**Battery transfer cart for workshop rails**

**Who needs it and why**
- Fabrication shops that move heavy work between bays no single crane covers.
- We are a specialist maker selling through dealers, who deliver, commission and service the cart with ordinary workshop means.

**What it is**
- A self-propelled, flat-decked rail cart, run from its own 48 V battery, with a 2.2 kW drive.
- One person walks beside it and controls it by cord or by radio.

**Load and duty**
- Payload 20 t, its centre up to 200 mm off the middle lengthways and 100 mm crossways.
- Loads may stand on feet of 100 x 100 mm, up to 5 t each.
- Stepless speed up to about 20 m/min; slopes up to 1 in 200.
- 4 hours of loaded travel on one charge.
- At rest within 0.5 m of an emergency stop, and held there without power.

**Size and mass**
- Flat load area at least 3.6 x 1.9 m.
- Whole cart within 4.5 x 2.5 m, deck no more than 800 mm above the rail. Controls must not project past the deck.
- Own mass at most 6.5 t.

**Track**
- Standard gauge, 1435 mm, light 24 kg/m rail.
- At most 90 kN on any wheel.

**Surroundings**
- Indoors, with grinding dust, drips and knocks.
- The battery is charged on the cart; ventilation to IEC 62485.
- Battery packs must lift out upwards by workshop crane.

**Making it**
- 100 carts a year. Middle price: buyers compare quotes, but downtime costs them more.
- We are a plate-cutting and welding shop with some machining. Our lathe cannot swing anything as large as a cart wheel, and the volume pays for no press tools.

**Design reasoning**

## What the wheels and the drive must carry

I allow 5.9 t for the cart, so 25.9 t rolls.

- **Worst wheel:** 14.5 kN of cart plus 49 kN x (1 + 200/1515) x (1 + 100/735) of payload = 78 kN, with axles 3030 apart and wheels 1470 apart.
- **Rolling drag:** 0.7 % of 254 kN = 1.8 kN.
- **Start uphill:** 1.8 + 1.3 (slope) + 2.6 (0.1 m/s²) = 5.7 kN.
- **One foot:** 5 t = 49 kN.

## Layout: girders over the rails, battery between them

| Choice | Taken | Alternative and why it loses |
|---|---|---|
| Main beams | Two welded box girders, 200 over the webs | A single-web rolled beam is strong enough, but each wheel's two bearings sit 96 either side of the wheel. They would hang on bare flange. The box's webs, at 92.5, stand almost over them |
| Wheel support | A bearing on each side | An overhung wheel bends its shaft with 78 x 0.096 = 7.5 kN m, against 78 x 0.192/4 = 3.7 |
| Drive | One motor, both wheels of one axle tied | One driven wheel stalls the cart if it loses grip; two motors double reducer, brake and torque arm |
| Deck | 18 plate on ribs | Near a hatch's free end, a 165 wide strip of plain plate would need to be 33 thick to stay at 190 MPa. Used all over, that adds 1.0 t and breaks the mass limit |

The deck is 4000 x 2200. Five cross beams join the girders. The two middle bays hold the battery, and the end bays hold wheels, drive and controls. The reducer's nose reaches 335 beyond its axle, to 1850 from mid-length, inside the end plate at 1980.

With the off-centre payload all at mid-length, a girder sees 111 kN x 3.03/4 = 84 kN m. Its section modulus of 4.3 million mm³ gives 20 MPa. Strength does not set its depth: between the axles it reaches from the deck down to 72 above the rail, to back the upright side of each wheel seat.

## A flush deck that opens

Each battery bay has a hatch of 1060 x 550 x 18 with seven ribs, 70 x 20, spanning 510. If one rib and its 165 of plate take a whole foot, the stress is about 150 MPa. I estimate 190 at most on or beside a hatch. S235 of this thickness yields at 225, a margin of 1.18 where steelwork asks 1.5, so the hatches, their ribs and the deck are S355: 345/190 = 1.8. A hatch weighs 117 kg, so it has two M12 threads for lifting eyes, plugged in service.

The plate's thickness is set outside the battery bays, where the deck spans up to about 310 between supports. In 15 plate, a strip as wide as its span would see 49 000 x (310/4 - 100/8) / (310 x 15²/6) = 274 MPa under a foot, a margin of 1.3 even in S355. In 18 plate it sees 190 MPa, which gives 1.8. That costs 0.2 t, but closer ribs would stand in the way of the leads.

A 450 x 10 slot at each end of a hatch vents the bay at its highest level: 90 cm² a bay, where I estimate that 28 is needed. Scallops let gas past the ribs.

## Wheels that can be set true after welding

A welded frame will not hold four wheels in line. Each bearing sits in an L-shaped cast box, bolted up and sideways against pads on a bent seat plate. Shims of 1 to 5 mm lie between. A 0.1 step over the 192 between boxes turns a wheel by 0.5 in 1000. The pads are welded last, after stress relief, and the 24 holes let the M20 bolts follow the shims.

Wheels are 350 on the tread with one inboard flange. Flanges measure 1420 across, leaving 15 of side play. Even if the keyway is taken to reduce the 100 shaft to 90, bending gives 52 MPa. Fatigue at the press fit and keyway is still to be worked out.

## Torque from motor to rail

The three-stage reducer has a ratio of 82.8. At 1500 rpm the axle turns at 18.1 rpm, which is 19.9 m/min.

| At the axle | Needed | Available |
|---|---|---|
| Steady, level | 1.8 kN x 0.175 = 315 N m | 14 x 82.8 x 0.85 = 985 N m |
| Start uphill | 990 N m | 1500 N m, by current limit |
| Hold on slope | 1.3 x 0.175 = 230 N m | 15 x 82.8 = 1240 N m |

The reducer hangs on the right wheel's shaft. Its lug sits between rubber buffers 290 ahead of the axle, so the post above takes 1500/0.29 = 5.2 kN, plus a share of the drive's weight. A 50 cross shaft drives the left wheel through two gear couplings rated 1400 N m. Normally it carries half the torque.

## Energy and controls

Twenty-four lead-acid cells of 210 Ah store 10 kWh. Four hours is 4.8 km: 1.8 kN over that distance is 2.4 kWh at the rail, or about 4 kWh with losses and electronics. Lithium would save mass that I don't need and add cell electronics. Two packs of about 230 kg lift out by eye nuts.

A fixed control box under the deck would mean crawling to it. Mine is a drawer in the end plate's opening, with 300 of travel. Its foremost knob stays 9 inside the deck's edge.

Eleven leads leave the back of the drawer through coded plugs and rise in a half circle to a cleat under the deck. The loop rolls with the drawer, so nothing is pulled. Motor leads run through a tube along the right girder.

## Materials and processes at 100 a year

| Pieces | Material | Process, and what it asks |
|---|---|---|
| Deck, girders, beams, ribs, gussets | S235; deck, hatches and their ribs S355 | Plasma-cut and welded; corners sniped to clear earlier welds |
| Pads, posts, tubes | S235 | Sawn stock |
| Wheels | 42CrMo4 | Sand cast with 8° draft in the dishes; milled, hardened and ground, as the lathe is too small |
| Shafts | 42CrMo4 | Turned, keyways milled, seats ground |
| Bearing boxes | Cast steel | Sand cast with 1° draft from the middle plane; bore and grooves finished in one set-up |
| Bearing covers | S235 | Turned |
| Spacers | C45 | Turned and ground |
| Control box, lid, pendant holder | DC01 | Laser-cut, folded, welded, painted |
| Shims | DC01 | Laser-cut |
| Cell grids | PP | Laser-cut |

Bought: motor with brake, reducer, couplings, 22218 spherical roller bearings, seals, cells, controller, slides, plugs, radio and pendant.

## Building and servicing

1. Weld the girders, then beams and ribs on the upturned deck; bring the girders in from the sides.
2. Add gussets, end plates and hangers; relieve stress, weld the pads on a jig, drill and paint.
3. Build each wheel set on the bench; couple the drive axle, raise all sets into their seats and shim them.
4. Bolt on the motor once the wheel sets are in, so that it can be changed alone.
5. Slide in the wired drawer, lower the battery packs and lay the hatches.

The motor and the drawer's plugs come out downwards. That needs a pit, or the cart raised by its four lifting holes and set on stands. The deck's edge stands 63 outside these holes, so lifting hooks that reach round it must be designed first.

## Check against the brief

| Target | Verdict |
|---|---|
| 20 t payload | Main members met by calculation: 20 MPa in a girder, and 196 000 x (1270/4) / 2.5 million = 25 in a cross beam, against 225 yield; load test to follow |
| 5 t feet | Met by calculation: 190 MPa at most, estimated on the hatches and worked out for the deck outside the battery bays, against 345 yield; to be tested. Not shown for a foot at the deck's edge: it acts 215 outside the girder's web, where an edge rib is only 65 deep. That rib must be calculated, and deepened if it falls short |
| About 20 m/min; 1 in 200 | Met: 19.9 m/min; 990 of 1500 N m |
| 48 V, 2.2 kW | Met: 24 cells of 2 V, motor rated 2.2 kW |
| 4 h | Met by calculation, 4 of 10 kWh; to be tested |
| Stop within 0.5 m, held | Downhill, 1.4 kJ / (7.1 - 1.3 kN) = 0.24 m once the brake closes, which leaves it over 0.7 s to do so; held by springs; to be tested |
| Load area and envelope | Met: 4.0 x 2.2 m, controls inside the deck's edge |
| Deck height | Met: 713 above the rail |
| 6.5 t | 5.9 t estimated: 5.6 t of pieces, the rest for welds, paint and leads. Rocking beam, fans and scanners come on top; to be weighed with them |
| 1435 gauge | Met, 15 side play |
| 90 kN a wheel | 78 kN on true track. Not met if twist lifts a wheel: with the payload off centre, one next to it then carries (254 + 196 x 200/1515)/2 = 140 kN. To be measured on twisted track |
| Ventilation | Met on the estimate while the slots lie uncovered. Not met if a load covers them during charging: each bay needs a spark-free fan blowing out at the side, and charging must stop if the fan does. The fan's duct past the girder, its feed and that interlock are still to be worked out |
| Packs out by crane | Met: the tray is 480 wide, the gap between beams 510, and each of four eye nuts is rated for 230 kg |
| Cord or radio | Met: a selector feeds one of the two |
| Dust, drips and knocks | Bearings and drawer are sealed, and the deck's edge takes end knocks first: to be tested. The brake's rim is drawn open to dust and must get a cover band |
| Our shop's means | Lathe limit and no press tools: met. Casting and hardening must be bought in |
| Middle price | Not costed: pieces and hours must be priced before release |

Weak spots that stay open:
- There are no springs, so a twisted track loads the wheels unevenly. Both idler wheels must sit on one beam that rocks on a middle pin: even with the cart at 6.5 t, no wheel then carries more than 16 + 49 x (1 + 200/1515) + 196 x 100/1470 = 85 kN. Room for beam and pin below the drawer is still to be shown.
- If the right wheel lifts, both couplings could see 1500 N m against their 1400. The rocking beam must keep that wheel down, and the current limit must drop to 1400, which still covers the 990 of an uphill start.
- The wheel seats end 10 above the railhead's level, so the floor beside the rails must be kept clear. Buyers have yet to be asked whether theirs can be.
- There is no buffer or obstacle sensor. The deck's steel edge touches first, and safety rests on the operator and the stop buttons. Each end must get a safety laser scanner that sets the brake from further off than the measured stopping distance; grinding dust may cause false stops. The scanners' places, leads and link to the stop chain are still to be worked out.

The model that follows doesn't have the rocking beam, the fans, the scanners or the brake's cover band yet, and I won't release it without all four.

design.py (build123d, millimetres) builds the pieces and their assembly, and ends with product, the parts list, where each made piece names the folder of its shop programs. Its other words: bodies: what moves as one, the first standing still; joins: how the copies of a body hold; joints: a tree, each at 0 in the pose drawn; holds_by: the pair that keeps a setting, or hand, or load; stops: copies that meet at the end of a range; couples: gears, screws, belts and cables; rolls: how it runs on the floor; cables: drawn only; order: each copy with the way it comes from, and how far; show: about six seconds of the product at work; along: threaded on before the wire is fixed; carries: the load of its use; yearly: how many are made in a year; spec: the ratings, loads, sizes and flows of such a product; drives: what moves each axis; tools: tool points with their payload; unit: two parts of one bought reducer or screw. Part 1 of 4:

FILE: design.py
"""Battery rail transfer cart. x runs across the rails, y along them; the drive end is at -y."""

from math import acos, atan2, cos, degrees, hypot, radians, sin, tan

from build123d import *


# Deck and track
DECK_L, DECK_W, DECK_T, DECK_Z = 4000, 2200, 18, 728  # a 5 t foot between supports 310 apart gives 190 MPa
UNDER = DECK_Z - DECK_T
OVERHANG = 8  # the deck stands proud of end plates and edge bands
PLATE_T = 12
END_Y = DECK_L / 2 - OVERHANG - PLATE_T
WHEELBASE = 3030
AXLE_Y = WHEELBASE / 2
GAUGE, GAUGE_PLAY = 1435, 15  # standard gauge, P24 rail
TREAD_D, FLANGE_D, WHEEL_W, FLANGE_W = 350, 380, 100, 25
WHEEL_X = (GAUGE - GAUGE_PLAY) / 2 - FLANGE_W + WHEEL_W / 2
AXLE_Z = FLANGE_D / 2

# Girders
GIRDER_W = 200
WEB_T = 15
WEB_X, INNER_X = WHEEL_X + GIRDER_W / 2, WHEEL_X - GIRDER_W / 2
TOP_W, TOP_T = 240, 20
TOP_LAP = (TOP_W - GIRDER_W) / 2
WEB_TOP = UNDER - TOP_T
SNIPE = 15  # a cross plate's corners clear the fillet welds, of 10 at most, that are there before it; its own welds close the gap
COPE = TOP_LAP + TOP_T + 5  # one snipe round a top flange and both its welds
SOLE_W, SOLE_T, SOLE_Z = 290, 15, 87
WEB_FOOT = SOLE_Z + SOLE_T
DIAPHRAGM_HOLE = 80
LEAD_Y, LEAD_Z = 190, 645  # cable way through the girder, behind the edge band
LEADS = {"pendant": (12, 0, 8), "plus": (-11, 7, 8), "minus": (-11, -7, 8), "pilot": (3, -14, 6)}  # y, z and diameter of each lead in it

# Wheel seats
BOX_TOP, BOX_SIDE = 100, 117  # from the axle to the floors of a bearing box's two grooves
PAD_L, PAD_W, PAD_T, PAD_END = 225, 40, 10, 25
SHIM_T = 3  # 1 to 5, in steps of 0.1: sets each wheel level, and square to the track within 0.5 in 1000
SEAT_UP, SEAT_IN = BOX_TOP + SHIM_T + PAD_T, BOX_SIDE + SHIM_T + PAD_T
SEAT_R, SEAT_FOOT = 35, 25
SEAT_Y, SEAT_Z = AXLE_Y - SEAT_IN - PLATE_T, AXLE_Z + SEAT_UP + PLATE_T  # the seat plate's back and top
SLOT_W, SLOT_REACH, SOLE_NOTCH = 116, 170, 55  # room for the wheel
BOLT_REACH, BOLT_HOLE, SEAT_HOLE = 130, 22, 24  # the wider holes in pad and seat let a box follow its shims
WINDOW_L, WINDOW_H, WINDOW_R, WINDOW_Y = 76, 58, 8, AXLE_Y + 125
TOE_L, TOE_FOOT_L, TOE_WINDOW_Z = 178, 127, 35
SEAT_RIB_Z = 162

# End plates, edge bands and gussets
BAND_Z, BAND_T, LIP_W, LIP_T = 593, 10, 60, 8
BAND_X = DECK_W / 2 - OVERHANG - BAND_T
BAND_H = UNDER - BAND_Z - LIP_T
END_FOOT_Z, END_FOOT_W, END_STEP = 292, 1790, 14
OPENING_TOP_Z, OPENING_TOP_W, OPENING_FOOT_W, END_R = 510, 800, 1100, 20
GUSSET_TOE, GUSSET_OUT, GUSSET_KNEE, KNEE_R = 42, 260, 524, 50
LIFT_Y, WHEEL_GUSSET_Y = 1222, (1484, 1791)
LIFT_HOLE, LIFT_OUT, LIFT_Z = 36, 202, 549
EDGE_RIB_ROOT_Z, EDGE_RIB_Z = 600, 612

# Cross beams, ribs and hatches
BAY_PITCH, END_BEAM_Y = 680, 1228
BEAM_W, BEAM_TOP_W, BEAM_SOLE_W, BATTERY_SOLE_W, BEAM_Z = 130, 170, 230, 280, 230
BEAM_Y = [-END_BEAM_Y, -BAY_PITCH, 0, BAY_PITCH, END_BEAM_Y]
BEAM_FOOT = BEAM_Z + TOP_T
BAY, WELL_W = END_BEAM_Y - BAY_PITCH - BEAM_W, BAY_PITCH - BEAM_TOP_W  # between the webs of a ribbed bay; between the flanges of a battery bay
END_BAY = END_Y - BEAM_Y[-1] - BEAM_W / 2
RIB_X, END_RIB_H, MID_RIB_H = (-300, 0, 300), 200, 400
WAY_X, JUMPER_X, WAY_Z = 545, 440, 620
TUBE_D, TUBE_WALL, TUBE_HOLE, TUBE_PROUD = 60, 3, 63, 15
TUBE_DROP = (TUBE_HOLE - TUBE_D) / 2  # a tube lies at the bottom of its plasma-cut holes
SLEEVE_L, CONDUIT_L = GIRDER_W + 2 * TUBE_PROUD, 2 * BEAM_Y[-1] + BEAM_W + 2 * TUBE_PROUD
RIB_HOLE = 70
HATCH_L, HATCH_W, HATCH_GAP, HATCH_R = 1060, 550, 3, 12  # it spans from beam to beam, and nothing lies under its ends
HATCH_RIB_L, HATCH_RIB_H, HATCH_RIB_T, HATCH_RIB_SNIPE = WELL_W - 20, 70, 20, 40
HATCH_RIB_PITCH, HATCH_RIBS = 165, 7  # a 5 t foot of 100 x 100, anywhere on the hatch or beside it, gives 190 MPa at most
HATCH_RIB_X = [(k - (HATCH_RIBS - 1) / 2) * HATCH_RIB_PITCH for k in range(HATCH_RIBS)]
HATCH_EYE_X = 430
# A slot at each end of a hatch lets the charging gas out at the bay's highest level, and drips past the tray: 90 cm2 a bay, where IEC 62485 asks 28. Air enters by the open floor
AIR_SLOT_L, AIR_SLOT_W, AIR_SLOT_R = 450, 10, 5
SCALLOP_Y, SCALLOP_R = 110, 20  # the gas passes the ribs along the hatch's underside
BAY_Y = (-BAY_PITCH / 2, BAY_PITCH / 2)

# Battery: two packs of 230 kg that the crane lifts out by their eye nuts
CELL_L, CELL_W, CELL_H, CELL_GAP = 212, 140, 335, 10
POLE_D, POLE_H = 24, 20
CELL_PITCH_X, CELL_PITCH_Y = CELL_L + CELL_GAP, CELL_W + CELL_GAP
POLE_X = (CELL_PITCH_X - CELL_PITCH_Y) / 2  # all links are of one length
CELL_X = [(k - 1.5) * CELL_PITCH_X for k in range(4)]
ROW_Y = [bay + k * CELL_PITCH_Y for bay in BAY_Y for k in (-1, 0, 1)]
GRID_T, GRID_WEB, POCKET_R = 6, 7, 3
TRAY_L, TRAY_W, TRAY_H, TRAY_T, TRAY_R = 980, 480, 100, 5, 5
TRAY_BOLT_X, TRAY_BOLT_Y = 465, 215
ROD_X, ROD_L, ROD_UNDER, DRAIN_D = 455, 370, 10, 20
CLAMP_L, CLAMP_W, CLAMP_T = 950, 40, 10
CELL_Z = BEAM_FOOT + TRAY_T
POLE_Z = CELL_Z + CELL_H + POLE_H
LINK_T, LUG_L, LUG_AXIS = 6, 40, WAY_Z - POLE_Z

# Wheel
RIM_D, HUB_D, WHEEL_WEB_T, DISH_DRAFT, DISH_R = 300, 160, 30, 8, 12
FLANGE_ANGLE, ROOT_R, TIP_R, WHEEL_EDGE = 20, 8, 5, 3
WEB_HOLE_D, WEB_HOLE_PCD, WEB_HOLES = 35, 230, 4
SEAT_D, SEAT_TIGHT = 100, 0.08  # H7/s6
WHEEL_KEY = (28, 16, 80, 10)  # DIN 6885: width, height, length, depth in the shaft
KEY_TOP_PLAY = 0.4
LEAD_IN = 1

# Bearings and covers; u is the distance from the wheel's middle along its shaft
BEARING_BORE, BEARING_D, BEARING_W, BEARING_U = 90, 160, 40, 96  # 22218
JOURNAL_D = BEARING_BORE + 0.02  # m6
BEARING_IN, BEARING_OUT = BEARING_U - BEARING_W / 2, BEARING_U + BEARING_W / 2
BOX_D, BOX_W, BOX_DRAFT, BOX_CORNER_R, BOX_FILLET, BOX_HOLE = 210, 60, 1, 45, 6, 13.5
LUG_T, LUG_CAST_T, LUG_REACH, GROOVE_W, GROOVE_DEPTH = 25, 28, 155, PAD_W + 1, 8
HEAD_SEAT_END, HEAD_SEAT_R = 106, 10  # milled under each lug for the bolt's head
COVER_PCD, COVER_SCREWS, COVER_HOLE, COVER_SINK_D, COVER_SINK = 186, 3, 11, 18, 10
COVER_T, BOSS_D, BOSS_H, COVER_EDGE = 17.5, 156, 4, 3
GASKET_T, RING_PLAY = 0.5, 0.25  # the cover seats on its gasket, clear of the outer ring
SPIGOT_D, SPIGOT_BORE, SPIGOT_L = BEARING_D - 0.1, 145, (BOX_W - BEARING_W) / 2
BLIND_RECESS, THROUGH_RECESS = 13.5, 5.5
NIPPLE_R, NIPPLE_ANGLE = 62, 60
INNER_COVER_T, SEAL_LIP_T, SEAL_LIP_PLAY = 12, 3, 4
COLLAR_D, COLLAR_SEAL, STUB_D, STUB_SEAL = 110, (110, 130, 12), 80, (80, 100, 10)  # DIN 3760
COVER_U, INNER_COVER_U = BEARING_U + BOX_W / 2 + GASKET_T, BEARING_U - BOX_W / 2
CAP_D, CAP_T, CAP_HOLE, CAP_PLAY = 105, 8, 17.5, 0.2  # the cap seats on the shaft's end, clear of the inner ring
SEAT_GAP = 0.5  # the wheel's seat ends short of its hub
CAP_THREAD, CAP_DRILL = 28, 38  # M16
CLIP_T, CLIP_GROOVE_D, CLIP_GROOVE_W, CLIP_LAND = 3, 86.5, 3.15, 6  # DIN 471
SPACER_BORE = JOURNAL_D - 0.05  # shrunk on, so that the seal can't stall it

# Drive line
CROSS_D, COUPLING_BORE, REDUCER_BORE = 50, 45, 50
COUPLING_X = (-420, 220)
HUB_L, COUPLING_HUB_D, COUPLING_SLEEVE_D, COUPLING_SLEEVE_L = 85, 75, 96, 62
COUPLING_D, COUPLING_T, COUPLING_PCD, COUPLING_BOLTS = 146, 15, 122, 6  # the motor's flange passes it
PILOT_BORE, PILOT_RING_D, PILOT_L = 80, 100, 2  # the rigid half's ring centres the sleeve
SHAFT_GAP = 2  # a shaft ends short of its coupling's face
COUPLING_KEY, REDUCER_KEY = (14, 9, 70, 5.5), (14, 9, 160, 5.5)  # DIN 6885
CROSS_L = COUPLING_X[1] - COUPLING_X[0] - 2 * SHAFT_GAP
MOTOR_X, MOTOR_OFFSET = 278, 200  # the motor's flange face; its axis ahead of the axle
MOTOR_Y = -AXLE_Y - MOTOR_OFFSET
OUTPUT_X = (COUPLING_X[1] + HUB_L, 545)  # the ends of the reducer's hollow shaft
MOTOR_FLANGE_D, MOTOR_FLANGE_T, MOTOR_SPIGOT_D, MOTOR_PCD, MOTOR_SHAFT_D = 250, 12, 180, 215, 28  # IEC B5 FF215
MOTOR_D, FIN_D, MOTOR_L, SHIELD_D, SHIELD_L = 168, 188, 167, 184, 42
BRAKE_D, BRAKE_DISC_T, BRAKE_PLATE_T, BRAKE_L, BRAKE_PCD = 156, 8, 7, 28, 136
CASE_H, CASE_REAR, CASE_NOSE, CASE_NOSE_H, CASE_BREAK, CASE_FRONT, CASE_WALL = 270, 125, 335, 170, 245, 245, 10
CASE_STEPS = (16, 42, 62, 127, 230, 252)  # from the motor's face: flange, neck, cover, nose, room, case
STAGES = ((1.5, 21, 88, 68, 88), (2, 17, 70, 94, 124), (3, 15, 72, 150, 210))  # module, teeth, faces from and to
CENTRES = [module * (pinion + wheel) / 2 for module, pinion, wheel, _, _ in STAGES]
THIRD_ANGLE = 157
THIRD_AT = (CENTRES[2] * cos(radians(THIRD_ANGLE)), CENTRES[2] * sin(radians(THIRD_ANGLE)))
SPAN = hypot(THIRD_AT[0] + MOTOR_OFFSET, THIRD_AT[1])
SECOND_ANGLE = atan2(THIRD_AT[1], THIRD_AT[0] + MOTOR_OFFSET) - acos((SPAN**2 + CENTRES[0] ** 2 - CENTRES[1] ** 2) / (2 * SPAN * CENTRES[0]))
SECOND_AT = (CENTRES[0] * cos(SECOND_ANGLE) - MOTOR_OFFSET, CENTRES[0] * sin(SECOND_ANGLE))
RUN_PLAY = 0.06

# Torque arm
TORQUE_X, TORQUE_Y, TORQUE_LUG_T, BUFFER_D, BUFFER_H, TORQUE_HOLE = 485, -1805, 20, 60, 25, 18
BUFFER_WASHER_D, BUFFER_WASHER_T = 70, 8
FOOT_Z = AXLE_Z + TORQUE_LUG_T / 2 + BUFFER_H
FOOT_X, FOOT_Y, FOOT_L, FOOT_W = 522, -1812, 160, 86
POST_W, POST_WALL, POST_X = 60, 4, 558
POST_L, POST_GUSSET_W = UNDER - FOOT_Z - PLATE_T, 140

# Beacons, holder and charging connector
BEACON_X, BEACON_Y, BEACON_Z, BEACON_D, BEACON_H = 395, 1925, 575, 90, 150
BRACKET_W, BRACKET_T, BRACKET_HOLE, BEACON_STUD = 90, 8, 17, 20
HOLDER_Y, HOLDER_Z, HOLDER_L, HOLDER_W, HOLDER_T = 245, 113, 300, 135, 2
HOLDER_BACK_H, HOLDER_FRONT_H, HOLDER_SLOPE, HOLDER_PITCH, HOLDER_SCREW_H = 185, 135, 55, 200, 165
HOLDER_SWEEP_R, HOLDER_EAR_R = 45, 10
HOLDER_LIP, HOLDER_PAN_W = 25, HOLDER_W - HOLDER_T  # the back is a plate of its own, as the brake can't reach a fourth high wall
CHARGE_X, CHARGE_L, CHARGE_W, CHARGE_H, CHARGE_SCREW_X, CHARGE_PITCH = 1055, 80, 55, 25, 1052, 29

# Control drawer; its sizes count from the middle of the box's underside
DRAWER_Z, DRAWER_TRAVEL = 258, 300
PANEL_IN = 55  # every control stays behind the end plate's face, so that the deck meets an obstacle first
CABINET_L, CABINET_H, SHEET_T = 500, 196, 1.5
CABINET_W = 400
DRAWER_Y = END_Y - PANEL_IN - CABINET_W / 2
LID_H, LID_GAP, VENT_AT = 25, 1, (-15, 150)
LID_SEAL_W, LID_SEAL_T, LID_SEAL_SQUEEZE = 12, 6, 2
LID_SCREW_Y, LID_SCREW_Z = (-15, 140), 185  # both stand clear of the cart when the drawer is out
LID_L, LID_W = CABINET_L + 2 * (SHEET_T + LID_GAP), CABINET_W + 2 * (SHEET_T + LID_GAP)
SLIDE_W, SLIDE_H, SLIDE_Z, SLIDE_SCREW_Y = 15, 53, 38, (-110, 110)
SLIDE_SHIM_L, SLIDE_SHIM_H, SLIDE_SHIM_T, RAIL_SLOT = 280, 50, 2, 11  # shims of 0 to 4 and upright slots take up the welded hanger's error; under 1.5 the track screws are M5 x 10, so that their tips clear the runner
HANGER_W, HANGER_T, HANGER_BASE_T, HANGER_Z, RAIL_H = 50, 5, 8, 250, 60
HANGER_X = CABINET_L / 2 + SLIDE_W + SLIDE_SHIM_T
HANGER_RIB_X = [k * (HANGER_X + HANGER_W + PLATE_T / 2) for k in (-1, 0, 1)]  # the deck's ribs at this end; the posts are welded to the outer two
PANEL_Z, PANEL_HOLE, GAUGE_HOLE, GAUGE_X = 116, 22.5, 52.5, 192
BUZZER_X, LAMP_X, SELECTOR_X, STOP_X = 108, 38, -32, -102
BUTTON_X = (BUZZER_X, LAMP_X, SELECTOR_X, STOP_X)
DISCONNECT_X, DISCONNECT_HOLE, DISCONNECT_PITCH = -180, 25, 54
HANDLE_PITCH, HANDLE_Z = 100, 45
FITTING_HOLE, TERMINAL_Z, FUSE_Z, SIGNAL_Z = 16.5, 82, 60, 135
# The sockets on the back wall, in the order in which their leads lie in the cleat
SOCKETS = {"plus": (-210, FUSE_Z), "pilot": (-185, SIGNAL_Z), "pendant": (-148, SIGNAL_Z), "minus": (-130, TERMINAL_Z), "near beacon": (-111, SIGNAL_Z), "U": (-90, TERMINAL_Z),
           "hall": (-74, SIGNAL_Z), "V": (-50, TERMINAL_Z), "brake": (-37, SIGNAL_Z), "W": (-10, TERMINAL_Z), "far beacon": (0, SIGNAL_Z)}
ANTENNA_AT = (215, 140)  # on the back wall, as no signal gets into the steel box
MOUNT_L, MOUNT_W, MOUNT_T, MOUNT_SCREWS = 470, 340, 8, (360, 260)
MOUNT_Z, FOOT_T = SHEET_T + MOUNT_T, 5
# Centre, size and screw holes of each unit on the mounting plate
CONTROLLER = ((-70, -85), (210, 130, 58), ((-96, -56), (96, -56), (-96, 56), (96, 56)))
CONTACTOR = ((-85, 45), (70, 80, 62), ((0, -32), (0, 32)))
FUSE = ((-210, -85), (36, 150, 37), ((0, -66), (0, 66)))
CONVERTER = ((193, -90), (74, 130, 35), ((0, -57), (0, 57)))
RECEIVER = ((193, 65), (70, 150, 50), ((0, -67), (0, 67)))
UNITS = (CONTROLLER, CONTACTOR, FUSE, CONVERTER, RECEIVER)
BOARD_AT, BOARD_L, BOARD_W, BOARD_T, BOARD_SCREWS, BOARD_LIFT = (95, 10), 104, 180, 1.6, (94, 144), 10
STRIP_Y, STRIP_WAYS, STRIP_PITCH, STRIP_H = (-81, -63, 63, 81), 12, 5.08, 24  # J1 to J4
BOARD_Z = MOUNT_Z + BOARD_LIFT

# Leads and their plugs
POWER_D, CORD_D, PENDANT_D, WIRE_D = 9, 6, 8, 4  # 16 mm2, fine-stranded; cords of 0.75 mm2; the pendant's ten cores; wires inside the box
POWER_LEADS = ("plus", "minus", "U", "V", "W")
LEAD_D = {name: POWER_D if name in POWER_LEADS else PENDANT_D if name == "pendant" else CORD_D for name in SOCKETS}
# A connector: panel thread, flats of the flange, length behind the panel, thread of the nose, diameters of coupling ring and body, length of the plug
POWER_PLUG, SIGNAL_PLUG = (20, 27, 30, 22, 28, 20, 52), (16, 20, 20, 12, 17, 14, 42)
SOCKET_FLANGE_T, SOCKET_THREAD_L, NOSE_L = 4, 16, 10
# Each kind of lead has a coding of its own, so that no plug enters another's socket: the angles of its keys, and its rings of pins as (circle, count)
CODINGS = {**{name: ((0, 60 + 30 * k), ()) for k, name in enumerate(POWER_LEADS)},
           "pendant": ((20,), ((5.8, 9), (2.2, 3))), "hall": ((25,), ((5.5, 7), (0, 1))), "beacon": ((45,), ((5, 4),)), "pilot": ((15,), ((5, 4), (0, 1))), "brake": ((75,), ((5.8, 4),))}
CODE_WALL, CODE_KEY_W, CODE_KEY_H, CODE_L, CODE_PLAY, PIN_D, PIN_L = 2, 1.5, 1, 7, 0.1, 0.7, 3
CLEAT_X, CLEAT_Y, CLEAT_L, CLEAT_W, CLEAT_H, CLEAT_PITCH, CLEAT_SCREW_X = -135, 1625, 216, 20, 30, 16, 98
CLEAT_SEATS = {name: (k - (len(SOCKETS) - 1) / 2) * CLEAT_PITCH for k, name in enumerate(SOCKETS)}
CLEAT_BAR_X, CLEAT_BAR_L, CLEAT_BAR_W, CLEAT_BAR_T = HANGER_RIB_X[0] / 2, HANGER_RIB_X[-1] - PLATE_T, 30, 10
LOOP_Y = CLEAT_Y - CLEAT_W / 2 - DRAWER_TRAVEL / 2  # the middle of the leads' loop with the drawer shut; it rolls half the stroke
BULKHEAD_X, BULKHEAD_Y, BULKHEAD_L, BULKHEAD_H, BULKHEAD_T = 425, -1560, 200, 115, 5
MOTOR_SOCKETS = {"brake": -75, "W": -40, "V": 0, "U": 40, "hall": 75}

# Standard fasteners
HEX = {8: (13, 5.3, 6.8), 10: (16, 6.4, 8.4), 12: (18, 7.5, 10.8), 16: (24, 10, 14.8), 20: (30, 12.5, 18)}  # flats, head, nut
LOCK_RING = {10: 3, 20: 6}  # the nylon insert's height over the nut
SPRING_WASHER = {6: (6.1, 11.8, 1.6), 8: (8.1, 14.8, 2), 10: (10.2, 18.1, 2.2), 12: (12.2, 21.1, 2.5), 16: (16.2, 27.4, 3.5)}  # DIN 127, pressed flat
PAN = {3: (5.6, 2.4), 5: (9.5, 3.7)}
M5_HOLE, M6_HOLE, M8_HOLE, M10_HOLE = 5.5, 6.6, 9, 11
RIVET_NUT_D, RIVET_NUT_HEAD_D, RIVET_NUT_L, RIVET_NUT_PLAIN, RIVET_NUT_DEPTH = 7, 10, 15, 4.5, 13  # M5, closed; its flat head fills the gap under the lid

ON_BASE = (Align.CENTER, Align.CENTER, Align.MIN)
UNDER_BASE = (Align.CENTER, Align.CENTER, Align.MAX)


def outline(points, plane=Plane.XY):
    """A sketch through these corners; a third number rounds that corner."""
    corners = [p[:2] for p in points]
    if sum(a[0] * b[1] - a[1] * b[0] for a, b in zip(corners, corners[1:] + corners[:1])) < 0:
        corners.reverse()
    with BuildSketch(plane) as sketch:
        Polygon(*corners, align=None)
        for x, y, radius in [p for p in points if len(p) == 3]:
            fillet(sketch.vertices().sort_by_distance((x, y, 0))[0], radius)
    return sketch.sketch


def half_section(points):
    """The sketch of a round piece, as (radius, z)."""
    return outline(points, Plane.XZ)


def both_sides(points):
    """The corners of a symmetric outline, from its right half."""
    return [*points, *[(-p[0], *p[1:]) for p in reversed(points)]]


def at(origin, z=(0, 0, 1), x=None):
    """A place, by its origin and the ways in which the piece's z and x point."""
    return Plane(origin, x_dir=x or ((0, 1, 0) if z[0] else (1, 0, 0)), z_dir=z).location


def grid(pitch_x, pitch_y):
    return [(i * pitch_x / 2, j * pitch_y / 2) for j in (-1, 1) for i in (-1, 1)]


def ring_of(pcd, count, start=0):
    return [(pcd / 2 * cos(radians(start + 360 * k / count)), pcd / 2 * sin(radians(start + 360 * k / count))) for k in range(count)]


# ---------------------------------------------------------------- frame: plates lie about their middle plane


def make_deck():
    with BuildPart() as part:
        with BuildSketch():
            Rectangle(DECK_W, DECK_L)
            with Locations(*[(0, y) for y in BAY_Y]):  # battery hatches and their air slots
                RectangleRounded(HATCH_L + 2 * HATCH_GAP, HATCH_W + 2 * HATCH_GAP, HATCH_R + HATCH_GAP, mode=Mode.SUBTRACT)
                RectangleRounded(HATCH_L + 2 * AIR_SLOT_W, AIR_SLOT_L, AIR_SLOT_R, mode=Mode.SUBTRACT)
        extrude(amount=DECK_T / 2, both=True)
    return part.part


HATCH_EYES = [(-HATCH_EYE_X, 0), (HATCH_EYE_X, 0)]


def make_hatch():  # 117 kg with its ribs: the crane lifts it by two eye bolts, whose holes are plugged in service
    with BuildPart() as part:
        with BuildSketch():
            RectangleRounded(HATCH_L, HATCH_W, HATCH_R)
        extrude(amount=DECK_T / 2, both=True)
        with Locations(*HATCH_EYES):
            Hole(12 / 2)  # M12
    return part.part


def make_hatch_rib():  # y counts from the hatch's underside; the sniped ends lead it between the beams
    half = HATCH_RIB_L / 2
    with BuildPart() as part:
        extrude(outline(both_sides([(half - HATCH_RIB_SNIPE, -HATCH_RIB_H), (half, HATCH_RIB_SNIPE - HATCH_RIB_H), (half, 0)])), HATCH_RIB_T / 2, both=True)
        with Locations((-SCALLOP_Y, 0), (SCALLOP_Y, 0)):
            Hole(SCALLOP_R)
    return part.part


def make_girder_web():
    """x runs along the cart; y is the height above the floor."""
    window = [(WINDOW_Y - WINDOW_L / 2, SEAT_Z), (WINDOW_Y - WINDOW_L / 2, SEAT_Z + WINDOW_H, WINDOW_R), (WINDOW_Y + WINDOW_L / 2, SEAT_Z + WINDOW_H, WINDOW_R), (WINDOW_Y + WINDOW_L / 2, SEAT_Z)]
    with BuildPart() as part:
        extrude(outline(both_sides([(SEAT_Y, WEB_FOOT), (SEAT_Y, SEAT_Z, SEAT_R + PLATE_T), *window, (END_Y, SEAT_Z), (END_Y, WEB_TOP)])), WEB_T / 2, both=True)
        with Locations((LEAD_Y, LEAD_Z + TUBE_DROP)):  # cable way, and the vent of the box
            Hole(TUBE_HOLE / 2)
    return part.part


make_inner_web = make_girder_web
HOLDER_SCREWS = [(HOLDER_Y + k * HOLDER_PITCH / 2, HOLDER_Z + HOLDER_SCREW_H) for k in (-1, 1)]


def make_holder_web():
    with BuildPart() as part:
        add(make_girder_web())
        with Locations(*HOLDER_SCREWS):
            Hole(8 / 2)  # M8
    return part.part


def make_top_flange():
    with BuildPart() as part:
        Box(2 * END_Y, TOP_W, TOP_T)
    return part.part


def make_bottom_flange():
    notch = [(SEAT_Y, -SLOT_W / 2), (SEAT_Y - SOLE_NOTCH, -SLOT_W / 2, WINDOW_R), (SEAT_Y - SOLE_NOTCH, SLOT_W / 2, WINDOW_R), (SEAT_Y, SLOT_W / 2)]
    with BuildPart() as part:
        extrude(outline(both_sides([(SEAT_Y, -SOLE_W / 2), *notch, (SEAT_Y, SOLE_W / 2)])), SOLE_T / 2, both=True)
    return part.part


def diaphragm(height):
    with BuildPart() as part:
        Box(GIRDER_W - 2 * WEB_T, height, PLATE_T)
        Hole(DIAPHRAGM_HOLE / 2)
    return part.part


def make_diaphragm():
    return diaphragm(WEB_TOP - WEB_FOOT)


def make_end_diaphragm():
    return diaphragm(WEB_TOP - SEAT_Z)


def make_seat_plate():
    """Bent round the bearing boxes. The origin is on the axle; x points to the cart's middle, y up."""
    end, foot = AXLE_Y - END_Y, SEAT_FOOT - AXLE_Z
    with BuildPart() as part:
        extrude(outline([(end, SEAT_UP), (SEAT_IN, SEAT_UP, SEAT_R), (SEAT_IN, foot), (SEAT_IN + PLATE_T, foot), (SEAT_IN + PLATE_T, SEAT_UP + PLATE_T, SEAT_R + PLATE_T), (end, SEAT_UP + PLATE_T)]), SOLE_W / 2, both=True)
        with BuildSketch(Plane.XZ):  # the wheel stands in this slot
            RectangleRounded(2 * SLOT_REACH, SLOT_W, WINDOW_R)
        extrude(amount=AXLE_Z, both=True, mode=Mode.SUBTRACT)
        with Locations(*[at((-BOLT_REACH, SEAT_UP, u), (0, -1, 0)) for u in (-BEARING_U, BEARING_U)], *[at((SEAT_IN, -BOLT_REACH, u), (-1, 0, 0)) for u in (-BEARING_U, BEARING_U)]):
            Hole(SEAT_HOLE / 2, PLATE_T)
    return part.part


def make_bearing_pad():
    """The origin is on the bolt; the chamfers lead it into the box's groove.
    It is welded across its two ends only, with fillets of 7 that lie in the groove: its long sides stay bare, as the box's rims pass there."""
    with BuildPart() as part:
        with Locations((PAD_L / 2 - PAD_END, 0)):
            Box(PAD_L, PAD_W, PAD_T)
        chamfer(part.edges().filter_by(Axis.X).group_by(Axis.Z)[0], LEAD_IN)
        Hole(SEAT_HOLE / 2)
    return part.part


def make_seat_shim():  # a pack of leaves in the box's groove, drawn as one
    with BuildPart() as part:
        with Locations((PAD_L / 2 - PAD_END, 0)):
            Box(PAD_L, PAD_W, SHIM_T)
        Hole(SEAT_HOLE / 2)
    return part.part


def make_toe_plate():
    """x counts from the seat plate's back; the window gives room to the lower nut."""
    with BuildPart() as part:
        extrude(outline([(0, SEAT_FOOT), (TOE_FOOT_L, SEAT_FOOT), (TOE_L, SOLE_Z), (WINDOW_H, SOLE_Z), (WINDOW_H, TOE_WINDOW_Z, WINDOW_R), (0, TOE_WINDOW_Z)]), WEB_T / 2, both=True)
    return part.part


SEAT_RIB_L = SEAT_Y - LIFT_Y - PLATE_T / 2


def sniped_plate(length, width, thickness):
    """Both corners at +y are sniped."""
    with BuildPart() as part:
        Box(length, width, thickness)
        chamfer(part.edges().filter_by(Axis.Z).group_by(Axis.Y)[-1], SNIPE)
    return part.part


def make_seat_rib():
    """+y lies on the web."""
    return sniped_plate(SEAT_RIB_L, GUSSET_TOE, PLATE_T)


def gusset_head(out):
    """The top of a gusset: under the deck, and round the girder's top flange. x counts from the web."""
    return [(out, UNDER), (COPE, UNDER), (0, UNDER - COPE)]


def gusset_foot(z):
    """The foot of a gusset, on a flange at this height."""
    return [(0, z + SNIPE), (SNIPE, z), (GUSSET_TOE, z)]


LIP_IN = DECK_W / 2 - LIP_W - WEB_X


def make_lifting_gusset():
    with BuildPart() as part:
        extrude(outline([*gusset_foot(WEB_FOOT), (GUSSET_OUT, GUSSET_KNEE, KNEE_R), (GUSSET_OUT, BAND_Z), (LIP_IN, BAND_Z), *gusset_head(LIP_IN)]), PLATE_T / 2, both=True)
        with Locations((LIFT_OUT, LIFT_Z)):
            Hole(LIFT_HOLE / 2)
    return part.part


def make_wheel_gusset():
    with BuildPart() as part:
        extrude(outline([*gusset_foot(SEAT_Z), (GUSSET_OUT, BAND_Z), (LIP_IN, BAND_Z), *gusset_head(LIP_IN)]), PLATE_T / 2, both=True)
    return part.part


def make_edge_rib():
    with BuildPart() as part:
        extrude(outline([(0, EDGE_RIB_ROOT_Z), (BAND_X - WEB_X, EDGE_RIB_Z), *gusset_head(BAND_X - WEB_X)]), PLATE_T / 2, both=True)
    return part.part


def make_end_plate():
    half = [(OPENING_TOP_W / 2, OPENING_TOP_Z, END_R), (OPENING_FOOT_W / 2, END_FOOT_Z, END_R), (END_FOOT_W / 2, END_FOOT_Z, END_R), (DECK_W / 2 - END_STEP, BAND_Z), (DECK_W / 2, BAND_Z), (DECK_W / 2, UNDER)]
    with BuildPart() as part:
        extrude(outline(both_sides(half)), PLATE_T / 2, both=True)
    return part.part


def make_edge_band():
    with BuildPart() as part:
        Box(2 * END_Y, BAND_H, BAND_T)
    return part.part


LIP_SCREWS = [(k * CHARGE_PITCH / 2, CHARGE_SCREW_X - DECK_W / 2 + LIP_W / 2) for k in (-1, 1)]


def make_edge_lip():
    """y points outward. Both lips are tapped alike; the one on the holder's side takes the charging connector."""
    with BuildPart() as part:
        Box(2 * END_Y, LIP_W, LIP_T)
        with Locations(*LIP_SCREWS):  # M6
            Hole(6 / 2)
    return part.part


BEAM_WEB_H, BEAM_WEB_Z = WEB_TOP - BEAM_FOOT, (WEB_TOP + BEAM_FOOT) / 2


def make_beam_web():
    with BuildPart() as part:
        add(sniped_plate(2 * INNER_X, BEAM_WEB_H, WEB_T))
        with Locations(*[(x, WAY_Z + TUBE_DROP - BEAM_WEB_Z) for x in (-WAY_X, JUMPER_X, WAY_X)]):
            Hole(TUBE_HOLE / 2)
    return part.part


def make_beam_top():
    with BuildPart() as part:
        Box(2 * (INNER_X - TOP_LAP), BEAM_TOP_W, TOP_T)
    return part.part


def make_beam_sole():
    with BuildPart() as part:
        Box(2 * INNER_X, BEAM_SOLE_W, TOP_T)
    return part.part


SOLE_BOLTS = grid(2 * TRAY_BOLT_X, BAY_PITCH - 2 * TRAY_BOLT_Y)


def make_battery_sole():  # the three middle beams carry the trays, and are tapped alike
    with BuildPart() as part:
        Box(2 * INNER_X, BATTERY_SOLE_W, TOP_T)
        with Locations(*SOLE_BOLTS):
            Hole(10 / 2)  # M10
    return part.part


def make_middle_rib():  # y counts from the deck's underside
    with BuildPart() as part:
        extrude(outline(both_sides([(BAY / 2, -MID_RIB_H), (BAY / 2, -COPE), (BAY / 2 - COPE, 0)])), PLATE_T / 2, both=True)
    return part.part


def make_end_rib():  # x counts from the last cross beam, y from the deck's underside
    with BuildPart() as part:
        extrude(outline([(0, -END_RIB_H), (END_BAY, -END_RIB_H), (END_BAY, 0), (COPE, 0), (0, -COPE)]), PLATE_T / 2, both=True)
        with Locations((END_BAY - END_Y - MOTOR_Y, WAY_Z - UNDER)):
            Hole(RIB_HOLE / 2)
    return part.part


def cable_tube(length):
    with BuildPart() as part:
        Cylinder(TUBE_D / 2, length)
        Hole(TUBE_D / 2 - TUBE_WALL)
    return part.part


def make_conduit():
    return cable_tube(CONDUIT_L)


def make_girder_sleeve():
    return cable_tube(SLEEVE_L)


BEAM_SLEEVE_L = BEAM_W + 2 * TUBE_PROUD


def make_beam_sleeve():
    return cable_tube(BEAM_SLEEVE_L)


def make_torque_post():
    with BuildPart() as part:
        with BuildSketch():
            RectangleRounded(POST_W, POST_W, 2 * POST_WALL)
            RectangleRounded(POST_W - 2 * POST_WALL, POST_W - 2 * POST_WALL, POST_WALL, mode=Mode.SUBTRACT)
        extrude(amount=POST_L)
    return part.part


def make_torque_foot():
    with BuildPart() as part:
        with BuildSketch():
            RectangleRounded(FOOT_L, FOOT_W, WINDOW_R)
            with Locations((TORQUE_X - FOOT_X, TORQUE_Y - FOOT_Y), (POST_X - FOOT_X, 0)):  # the bolt, and a vent under the post
                Circle(TORQUE_HOLE / 2, mode=Mode.SUBTRACT)
        extrude(amount=PLATE_T / 2, both=True)
    return part.part


def make_torque_gusset():
    with BuildPart() as part:
        extrude(outline([(0, 0), ((FOOT_W - POST_W) / 2, 0), (POST_GUSSET_W, POST_L), (SNIPE, POST_L), (0, POST_L - SNIPE)]), PLATE_T / 2, both=True)
    return part.part


def make_buffer_washer():
    with BuildPart() as part:
        Cylinder(BUFFER_WASHER_D / 2, BUFFER_WASHER_T)
        Hole(TORQUE_HOLE / 2)
    return part.part


def make_beacon_bracket():  # the origin is over the beacon; -y points to the end plate
    half, reach = BRACKET_W / 2, END_Y - BEACON_Y
    with BuildPart() as part:
        extrude(outline([(half, -reach), (0, -reach), (0, -half / 2), (-half, -half / 2), (-half, half, END_R), (half, half, END_R)]), BRACKET_T / 2, both=True)
        Hole(BRACKET_HOLE / 2)
    return part.part


def plug_size(name):
    return POWER_PLUG if name in POWER_LEADS else SIGNAL_PLUG


def socket_hole(name):
    return plug_size(name)[0] + 0.5


def make_socket_plate():  # under the deck; the motor's leads plug in here. The origin is level with the sockets
    with BuildPart() as part:
        extrude(outline(both_sides([(BULKHEAD_L / 2, UNDER - WAY_Z - BULKHEAD_H, WINDOW_R), (BULKHEAD_L / 2, UNDER - WAY_Z)])), BULKHEAD_T / 2, both=True)
        for name, x in MOTOR_SOCKETS.items():
            with Locations((x, 0)):
                Hole(socket_hole(name) / 2)
    return part.part


CLEAT_SCREWS = [(-CLEAT_SCREW_X, 0), (CLEAT_SCREW_X, 0)]
CLEAT_BAR_SCREWS = [(CLEAT_X - CLEAT_BAR_X + x, y) for x, y in CLEAT_SCREWS]


def make_cleat_bar():  # between two ribs over the drawer
    with BuildPart() as part:
        Box(CLEAT_BAR_L, CLEAT_BAR_W, CLEAT_BAR_T)
        with Locations(*CLEAT_BAR_SCREWS):
            Hole(6 / 2)  # M6
    return part.part


HANGER_L, RAIL_L = UNDER - SNIPE - HANGER_Z, CABINET_W - 2 * HANGER_W  # a post ends short of its rib's weld


def make_hanger_post():
    with BuildPart() as part:
        extrude(outline([(0, 0), (HANGER_W, 0), (HANGER_W, HANGER_T), (HANGER_T, HANGER_T), (HANGER_T, HANGER_W), (0, HANGER_W)]), HANGER_L)
    return part.part


def make_slide_rail():
    with BuildPart() as part:
        Box(RAIL_L, RAIL_H, HANGER_T)
        with BuildSketch():
            with Locations(*[(y, 0) for y in SLIDE_SCREW_Y]):
                SlotOverall(RAIL_SLOT, M5_HOLE, rotation=90)
        extrude(amount=HANGER_T, both=True, mode=Mode.SUBTRACT)
    return part.part


def make_slide_shim():  # a pack of leaves between track and rail, drawn as one
    with BuildPart() as part:
        Box(SLIDE_SHIM_L, SLIDE_SHIM_H, SLIDE_SHIM_T)
        with Locations(*[(y, 0) for y in SLIDE_SCREW_Y]):
            Hole(M6_HOLE / 2)
    return part.part


def make_hanger_base():
    with BuildPart() as part:
        with BuildSketch():
            Rectangle(2 * (HANGER_X + HANGER_W), CABINET_W)
            RectangleRounded(2 * HANGER_X - HANGER_W / 2, RAIL_L, END_R, mode=Mode.SUBTRACT)
        extrude(amount=HANGER_BASE_T / 2, both=True)
    return part.part


# ---------------------------------------------------------------- folded sheet: the origin is under the floor's middle

CORNER_GAP = 0.3


def pan(length, width, heights, thickness, radius):
    """A floor with four walls folded up, at +x, +y, -x and -y. The corners are relieved, and the walls meet at their inner edges."""
    bend = radius + thickness
    with BuildPart() as part:
        Box(length - 2 * bend, width - 2 * bend, thickness, align=ON_BASE)
        for k, height in enumerate(heights):
            out, span = ((length / 2, width), (width / 2, length))[k % 2]
            side = Plane((0, 0, 0), x_dir=(cos(radians(90 * k)), sin(radians(90 * k)), 0), z_dir=(sin(radians(90 * k)), -cos(radians(90 * k)), 0))
            with BuildSketch(side):
                with Locations((out - bend, bend)):
                    Circle(bend)
                    Circle(radius, mode=Mode.SUBTRACT)
                    Rectangle(bend, bend, align=(Align.MIN, Align.MAX), mode=Mode.INTERSECT)
            extrude(amount=span / 2 - bend, both=True)
            with BuildSketch(side):
                with Locations((out, bend)):
                    Rectangle(thickness, height - bend, align=(Align.MAX, Align.MIN))
            extrude(amount=span / 2 - thickness - CORNER_GAP, both=True)
    return part.part


RODS, TRAY_BOLTS = grid(2 * ROD_X, CELL_PITCH_Y), grid(2 * TRAY_BOLT_X, 2 * TRAY_BOLT_Y)


def make_battery_tray():  # it drains at its middle and its open corners
    with BuildPart() as part:
        add(pan(TRAY_L, TRAY_W, [TRAY_H] * 4, TRAY_T, TRAY_R))
        Hole(DRAIN_D / 2)
        with Locations(*RODS):
            Hole(10 / 2)  # M10
        with Locations(*TRAY_BOLTS):
            Hole(M10_HOLE / 2)
    return part.part


def make_cell_grid():  # keeps the cells apart, for air and a lifting strap; each pocket is 3 over its cell
    with BuildPart() as part:
        with BuildSketch():
            RectangleRounded(len(CELL_X) * CELL_PITCH_X + GRID_WEB, 3 * CELL_PITCH_Y + GRID_WEB, POCKET_R + GRID_WEB)
            with GridLocations(CELL_PITCH_X, CELL_PITCH_Y, len(CELL_X), 3):
                RectangleRounded(CELL_PITCH_X - GRID_WEB, CELL_PITCH_Y - GRID_WEB, POCKET_R, mode=Mode.SUBTRACT)
        extrude(amount=GRID_T / 2, both=True)
    return part.part


def make_clamp_bar():
    with BuildPart() as part:
        Box(CLAMP_L, CLAMP_W, CLAMP_T)
        with Locations((-ROD_X, 0), (ROD_X, 0)):
            Hole(M10_HOLE / 2)
    return part.part


def make_holder():
    """The low lip, at +y, is welded to the back plate."""
    back = HOLDER_PAN_W / 2 - HOLDER_T
    with BuildPart() as part:
        add(pan(HOLDER_L, HOLDER_PAN_W, [HOLDER_BACK_H, HOLDER_LIP, HOLDER_BACK_H, HOLDER_FRONT_H], HOLDER_T, HOLDER_T))
        extrude(outline([(-HOLDER_W, HOLDER_FRONT_H), (back - HOLDER_SLOPE, HOLDER_FRONT_H, HOLDER_SWEEP_R), (back - HOLDER_SLOPE / 2, HOLDER_BACK_H, HOLDER_EAR_R),
                         (HOLDER_W, HOLDER_BACK_H), (-HOLDER_W, 2 * HOLDER_BACK_H)], Plane.YZ), HOLDER_L, both=True, mode=Mode.SUBTRACT)
    return part.part


def make_holder_back():
    with BuildPart() as part:
        Box(HOLDER_L, HOLDER_BACK_H, HOLDER_T, align=(Align.CENTER, Align.MIN, Align.CENTER))
        with Locations(*[(k * HOLDER_PITCH / 2, HOLDER_SCREW_H) for k in (-1, 1)]):
            Hole(M8_HOLE / 2)
    return part.part


def on_panel(x, z=PANEL_Z):
    return at((x, CABINET_W / 2, z), (0, 1, 0), (-1, 0, 0))


def on_back(x, z):
    return at((x, -CABINET_W / 2, z), (0, -1, 0))


def on_side(side, y, z):
    return at((side * CABINET_L / 2, y, z), (side, 0, 0))


HANDLE_SCREWS = [on_panel(k * HANDLE_PITCH / 2, HANDLE_Z) for k in (-1, 1)]
DISCONNECT_SCREWS = [on_panel(DISCONNECT_X + k * DISCONNECT_PITCH / 2) for k in (-1, 1)]
SLIDE_SCREWS = [on_side(side, y, SLIDE_Z) for side in (-1, 1) for y in SLIDE_SCREW_Y]
LID_SCREWS = [on_side(side, y, LID_SCREW_Z) for side in (-1, 1) for y in LID_SCREW_Y]


def make_control_box():
    """Its four corners and their reliefs are TIG welded shut and ground flush; like all beads, these aren't drawn"""
    with BuildPart() as part:
        add(pan(CABINET_L, CABINET_W, [CABINET_H] * 4, SHEET_T, SHEET_T))
        for places, d in (([on_panel(GAUGE_X)], GAUGE_HOLE), ([on_panel(x) for x in BUTTON_X], PANEL_HOLE), ([on_panel(DISCONNECT_X)], DISCONNECT_HOLE),
                          (HANDLE_SCREWS + DISCONNECT_SCREWS + SLIDE_SCREWS, M5_HOLE), (LID_SCREWS, RIVET_NUT_D), ([on_back(*ANTENNA_AT)], FITTING_HOLE),
                          *[([on_back(*place)], socket_hole(name)) for name, place in SOCKETS.items()]):
            with Locations(*places):
                Hole(d / 2, SHEET_T)
        with Locations(*grid(*MOUNT_SCREWS)):
            Hole(M5_HOLE / 2)
    return part.part


LID_TOP = CABINET_H + LID_SEAL_T - LID_SEAL_SQUEEZE + SHEET_T  # its screws hold it down on the seal


def make_control_lid():
    """Drawn on its back, as it is folded. Its corners are welded like the box's."""
    with BuildPart() as part:
        add(pan(LID_L, LID_W, [LID_H] * 4, SHEET_T, SHEET_T))
        with Locations(*[at((side * LID_L / 2, -y, LID_TOP - LID_SCREW_Z), (side, 0, 0)) for side in (-1, 1) for y in LID_SCREW_Y]):
            Hole(M5_HOLE / 2, SHEET_T)
        with Locations((VENT_AT[0], -VENT_AT[1])):
            Hole(FITTING_HOLE / 2)
    return part.part


def make_lid_seal():  # self-adhesive closed-cell EPDM in the lid; the box's rim sinks into it all round
    length, width = LID_L - 2 * SHEET_T, LID_W - 2 * SHEET_T
    with BuildPart() as part:
        with BuildSketch():
            RectangleRounded(length, width, LID_GAP)
            RectangleRounded(length - 2 * LID_SEAL_W, width - 2 * LID_SEAL_W, POCKET_R, mode=Mode.SUBTRACT)
        extrude(amount=LID_SEAL_T / 2, both=True)
    return part.part


UNIT_SCREWS = [(x + dx, y + dy) for (x, y), _, holes in UNITS for dx, dy in holes]
BOARD_POSTS = [(BOARD_AT[0] + dx, BOARD_AT[1] + dy) for dx, dy in grid(*BOARD_SCREWS)]


def make_mounting_plate():  # it also spreads the controller's heat
    with BuildPart() as part:
        with BuildSketch():
            RectangleRounded(MOUNT_L, MOUNT_W, WINDOW_R)
            with Locations(*UNIT_SCREWS, *grid(*MOUNT_SCREWS)):
                Circle(5 / 2, mode=Mode.SUBTRACT)  # M5
            with Locations(*BOARD_POSTS):
                Circle(3 / 2, mode=Mode.SUBTRACT)  # M3
        extrude(amount=MOUNT_T / 2, both=True)
    return part.part


BOARD_HOLE, BOARD_R = 3.2, 2


def make_relay_board():
    with BuildPart() as part:
        with BuildSketch():
            RectangleRounded(BOARD_L, BOARD_W, BOARD_R)
            with Locations(*grid(*BOARD_SCREWS)):
                Circle(BOARD_HOLE / 2, mode=Mode.SUBTRACT)
        extrude(amount=BOARD_T)
    return part.part


# ---------------------------------------------------------------- running gear: z is the axis and points outboard, keyways face +x

DISH_LEAN = (WHEEL_W - WHEEL_WEB_T) / 2 * tan(radians(DISH_DRAFT))
FLANGE_FACE = FLANGE_W - WHEEL_W / 2
FLANGE_LEAN = (FLANGE_D - TREAD_D) / 2 * tan(radians(FLANGE_ANGLE))


def dish(side):
    """The cast hollow in one face of the wheel, from the hub to the rim."""
    face, web = side * WHEEL_W / 2, side * WHEEL_WEB_T / 2
    return [(HUB_D / 2, face), (HUB_D / 2 + DISH_LEAN, web, DISH_R), (RIM_D / 2 - DISH_LEAN, web, DISH_R), (RIM_D / 2, face)]


def make_wheel():
    face, bore = WHEEL_W / 2, SEAT_D / 2
    tread = [(TREAD_D / 2 - WHEEL_EDGE, face), (TREAD_D / 2, face - WHEEL_EDGE), (TREAD_D / 2, FLANGE_FACE, ROOT_R), (FLANGE_D / 2, FLANGE_FACE - FLANGE_LEAN, TIP_R), (FLANGE_D / 2, WHEEL_EDGE - face), (FLANGE_D / 2 - WHEEL_EDGE, -face)]
    width, height, _, depth = WHEEL_KEY
    with BuildPart() as part:
        revolve(half_section([(bore, face - LEAD_IN), (bore + LEAD_IN, face), *dish(1), *tread, *reversed(dish(-1)), (bore + LEAD_IN, -face), (bore, LEAD_IN - face)]), Axis.Z)
        with Locations(*ring_of(WEB_HOLE_PCD, WEB_HOLES, 45)):
            Hole(WEB_HOLE_D / 2)
        Box(bore - depth + height + KEY_TOP_PLAY, width, WHEEL_W, align=(Align.MIN, Align.CENTER, Align.CENTER), mode=Mode.SUBTRACT)
    return part.part


JOURNAL_END = BEARING_OUT + CAP_PLAY

WHEEL_SEAT = [(JOURNAL_D, JOURNAL_END, WHEEL_W / 2 - SEAT_GAP), (SEAT_D + SEAT_TIGHT, WHEEL_W / 2 - SEAT_GAP, -WHEEL_W / 2), (COLLAR_D, -WHEEL_W / 2, -BEARING_IN)]
STUB_U = BEARING_OUT + CLIP_GROOVE_W + CLIP_LAND
HUB_SEAT_D, SLEEVE_SEAT_D = COUPLING_BORE + 0.05, REDUCER_BORE - 0.03  # a press fit; a keyed sliding fit
LEFT_HUB, RIGHT_HUB = -WHEEL_X - COUPLING_X[0] + HUB_L, OUTPUT_X[0] - WHEEL_X
SLEEVE_END = OUTPUT_X[1] - WHEEL_X
HUB_SEAT_L = HUB_L - SHAFT_GAP
# Each shaft as its steps (diameter, from, to) and its keyways (key, diameter, middle)
IDLER_SHAFT = ([*WHEEL_SEAT, (JOURNAL_D, -BEARING_IN, -JOURNAL_END)], [(WHEEL_KEY, SEAT_D, 0)])
LEFT_SHAFT = ([*WHEEL_SEAT, (JOURNAL_D, -BEARING_IN, -STUB_U), (STUB_D, -STUB_U, LEFT_HUB), (HUB_SEAT_D, LEFT_HUB, LEFT_HUB - HUB_SEAT_L)],
              [(WHEEL_KEY, SEAT_D, 0), (COUPLING_KEY, COUPLING_BORE, LEFT_HUB - HUB_L / 2)])
RIGHT_SHAFT = ([*WHEEL_SEAT, (JOURNAL_D, -BEARING_IN, -STUB_U), (STUB_D, -STUB_U, SLEEVE_END), (SLEEVE_SEAT_D, SLEEVE_END, RIGHT_HUB), (HUB_SEAT_D, RIGHT_HUB, RIGHT_HUB - HUB_SEAT_L)],
               [(WHEEL_KEY, SEAT_D, 0), (REDUCER_KEY, REDUCER_BORE, (SLEEVE_END + RIGHT_HUB) / 2), (COUPLING_KEY, COUPLING_BORE, RIGHT_HUB - HUB_L / 2)])
CROSS_SHOULDER = CROSS_L / 2 - HUB_SEAT_L
CROSS_SHAFT = ([(HUB_SEAT_D, CROSS_L / 2, CROSS_SHOULDER), (CROSS_D, CROSS_SHOULDER, -CROSS_SHOULDER), (HUB_SEAT_D, -CROSS_SHOULDER, -CROSS_L / 2)],
               [(COUPLING_KEY, COUPLING_BORE, k * (CROSS_SHOULDER + HUB_L / 2)) for k in (-1, 1)])
CAP_CORE, CENTRE_DEPTH = 14, 4.5


def shaft_profile(steps):
    """(radius, z) along the steps, with a lead-in on each outer corner."""
    points, radii = [], [0, *[d / 2 for d, _, _ in steps], 0]
    for k, (d, start, end) in enumerate(steps):
        r = d / 2
        points += [(r - LEAD_IN, start), (r, start - LEAD_IN)] if r > radii[k] else [(r, start)]
        points += [(r, end + LEAD_IN), (r - LEAD_IN, end)] if r > radii[k + 2] else [(r, end)]
    return points


def shaft(steps, keyways, tapped=(), clip=False):
    with BuildPart() as part:
        revolve(half_section([(0, steps[0][1]), *shaft_profile(steps), (0, steps[-1][2])]), Axis.Z)
        for (width, _, length, depth), d, middle in keyways:
            with BuildSketch(Plane((d / 2 - depth, 0, middle), x_dir=(0, 0, 1), z_dir=(1, 0, 0))):
                SlotOverall(length, width)
            extrude(amount=2 * depth, mode=Mode.SUBTRACT)
        for end, z in ((1, steps[0][1]), (-1, steps[-1][2])):
            with Locations(at((0, 0, z), (0, 0, end))):
                if end in tapped:  # M16 for the cap
                    Hole(16 / 2, CAP_THREAD)
                    Hole(CAP_CORE / 2, CAP_DRILL)
                else:  # centre hole
                    Cone(0, CENTRE_DEPTH * tan(radians(30)), CENTRE_DEPTH, align=UNDER_BASE, mode=Mode.SUBTRACT)
        if clip:
            revolve(half_section([(CLIP_GROOVE_D / 2, -BEARING_OUT), (COLLAR_D / 2, -BEARING_OUT), (COLLAR_D / 2, -BEARING_OUT - CLIP_GROOVE_W), (CLIP_GROOVE_D / 2, -BEARING_OUT - CLIP_GROOVE_W)]), Axis.Z, mode=Mode.SUBTRACT)
    return part.part


def make_idler_shaft():
    return shaft(*IDLER_SHAFT, tapped=(-1, 1))


def make_left_shaft():
    return shaft(*LEFT_SHAFT, tapped=(1,), clip=True)


def make_right_shaft():
    return shaft(*RIGHT_SHAFT, tapped=(1,), clip=True)


def make_cross_shaft():
    return shaft(*CROSS_SHAFT)


SPACER_L = BEARING_IN - WHEEL_W / 2


def make_spacer():
    with BuildPart() as part:
        Cylinder(COLLAR_D / 2, SPACER_L, align=ON_BASE)
        Hole(SPACER_BORE / 2)
        chamfer(part.edges().filter_by(GeomType.CIRCLE), LEAD_IN)
    return part.part


def make_shaft_cap():
    with BuildPart() as part:
        Cylinder(CAP_D / 2, CAP_T)
        Hole(CAP_HOLE / 2)
    return part.part


def box_outline():
    """A round housing in the corner of two lugs; x points to the cart's middle, y up."""
    top, side = BOX_TOP + GROOVE_DEPTH, BOX_SIDE + GROOVE_DEPTH
    with BuildSketch() as sketch:
        add(outline([(-LUG_REACH, top), (-LUG_REACH, BOX_TOP - LUG_CAST_T), (0, BOX_TOP - LUG_CAST_T), (0, 0), (BOX_SIDE - LUG_CAST_T, 0), (BOX_SIDE - LUG_CAST_T, -LUG_REACH), (side, -LUG_REACH), (side, top, BOX_CORNER_R)]))
        Circle(BOX_D / 2)
        fillet([v for v in sketch.vertices() if abs(hypot(v.X, v.Y) - BOX_D / 2) < 0.01 and (abs(v.Y - BOX_TOP + LUG_CAST_T) < 0.01 or abs(v.X - BOX_SIDE + LUG_CAST_T) < 0.01)], BOX_FILLET)
    return sketch.sketch


def box_casting(width):
    with BuildPart() as part:
        extrude(box_outline(), width / 2, taper=BOX_DRAFT)
        mirror(about=Plane.XY)
    return part.part


HEAD_SEATS = [((-HEAD_SEAT_END, BOX_TOP - LUG_T - HEAD_SEAT_R), (-1, 0)), ((BOX_SIDE - LUG_T - HEAD_SEAT_R, -HEAD_SEAT_END), (0, -1))]  # where each ends, and its way out


def make_bearing_box():
    """The L-shaped box of crane wheels, in one piece, with draft from its middle plane. Its grooves sit on the pads."""
    with BuildPart() as part:
        add(box_casting(BOX_W))
        with BuildSketch():
            for (x, y), (dx, dy) in HEAD_SEATS:
                SlotCenterPoint((x + dx * LUG_T, y + dy * LUG_T), (x, y), 2 * HEAD_SEAT_R)
        extrude(amount=BOX_W / 2, both=True, mode=Mode.SUBTRACT)
        Hole(BEARING_D / 2)
        chamfer([e for e in part.edges().filter_by(GeomType.CIRCLE) if abs(e.radius - BEARING_D / 2) < 0.01], LEAD_IN)
        with Locations(at((0, BOX_TOP, 0), (0, 1, 0)), at((BOX_SIDE, 0, 0), (1, 0, 0))):
            Box(2 * LUG_REACH, GROOVE_W, GROOVE_DEPTH, align=ON_BASE, mode=Mode.SUBTRACT)
        with Locations(at((-BOLT_REACH, BOX_TOP, 0), (0, 1, 0)), at((BOX_SIDE, -BOLT_REACH, 0), (1, 0, 0))):
            Hole(BOLT_HOLE / 2, LUG_T)
        with Locations(*ring_of(COVER_PCD, COVER_SCREWS)):
            Hole(BOX_HOLE / 2)
    return part.part


COVER_H, OUTER_SPIGOT = COVER_T + BOSS_H, SPIGOT_L + GASKET_T - RING_PLAY
NIPPLE_AT = ring_of(2 * NIPPLE_R, 1, NIPPLE_ANGLE)[0]
COVER_FRONT = [(BOSS_D / 2 - LEAD_IN, COVER_H), (BOSS_D / 2, COVER_H - LEAD_IN), (BOSS_D / 2, COVER_T), (BOX_D / 2 - COVER_EDGE, COVER_T), (BOX_D / 2, COVER_T - COVER_EDGE)]
COVER_BACK = [(BOX_D / 2, 0), (SPIGOT_D / 2, 0), (SPIGOT_D / 2, LEAD_IN - OUTER_SPIGOT), (SPIGOT_D / 2 - LEAD_IN, -OUTER_SPIGOT)]
BLIND_INSIDE = [(SPIGOT_BORE / 2, -OUTER_SPIGOT), (SPIGOT_BORE / 2, BLIND_RECESS), (0, BLIND_RECESS), (0, COVER_H)]
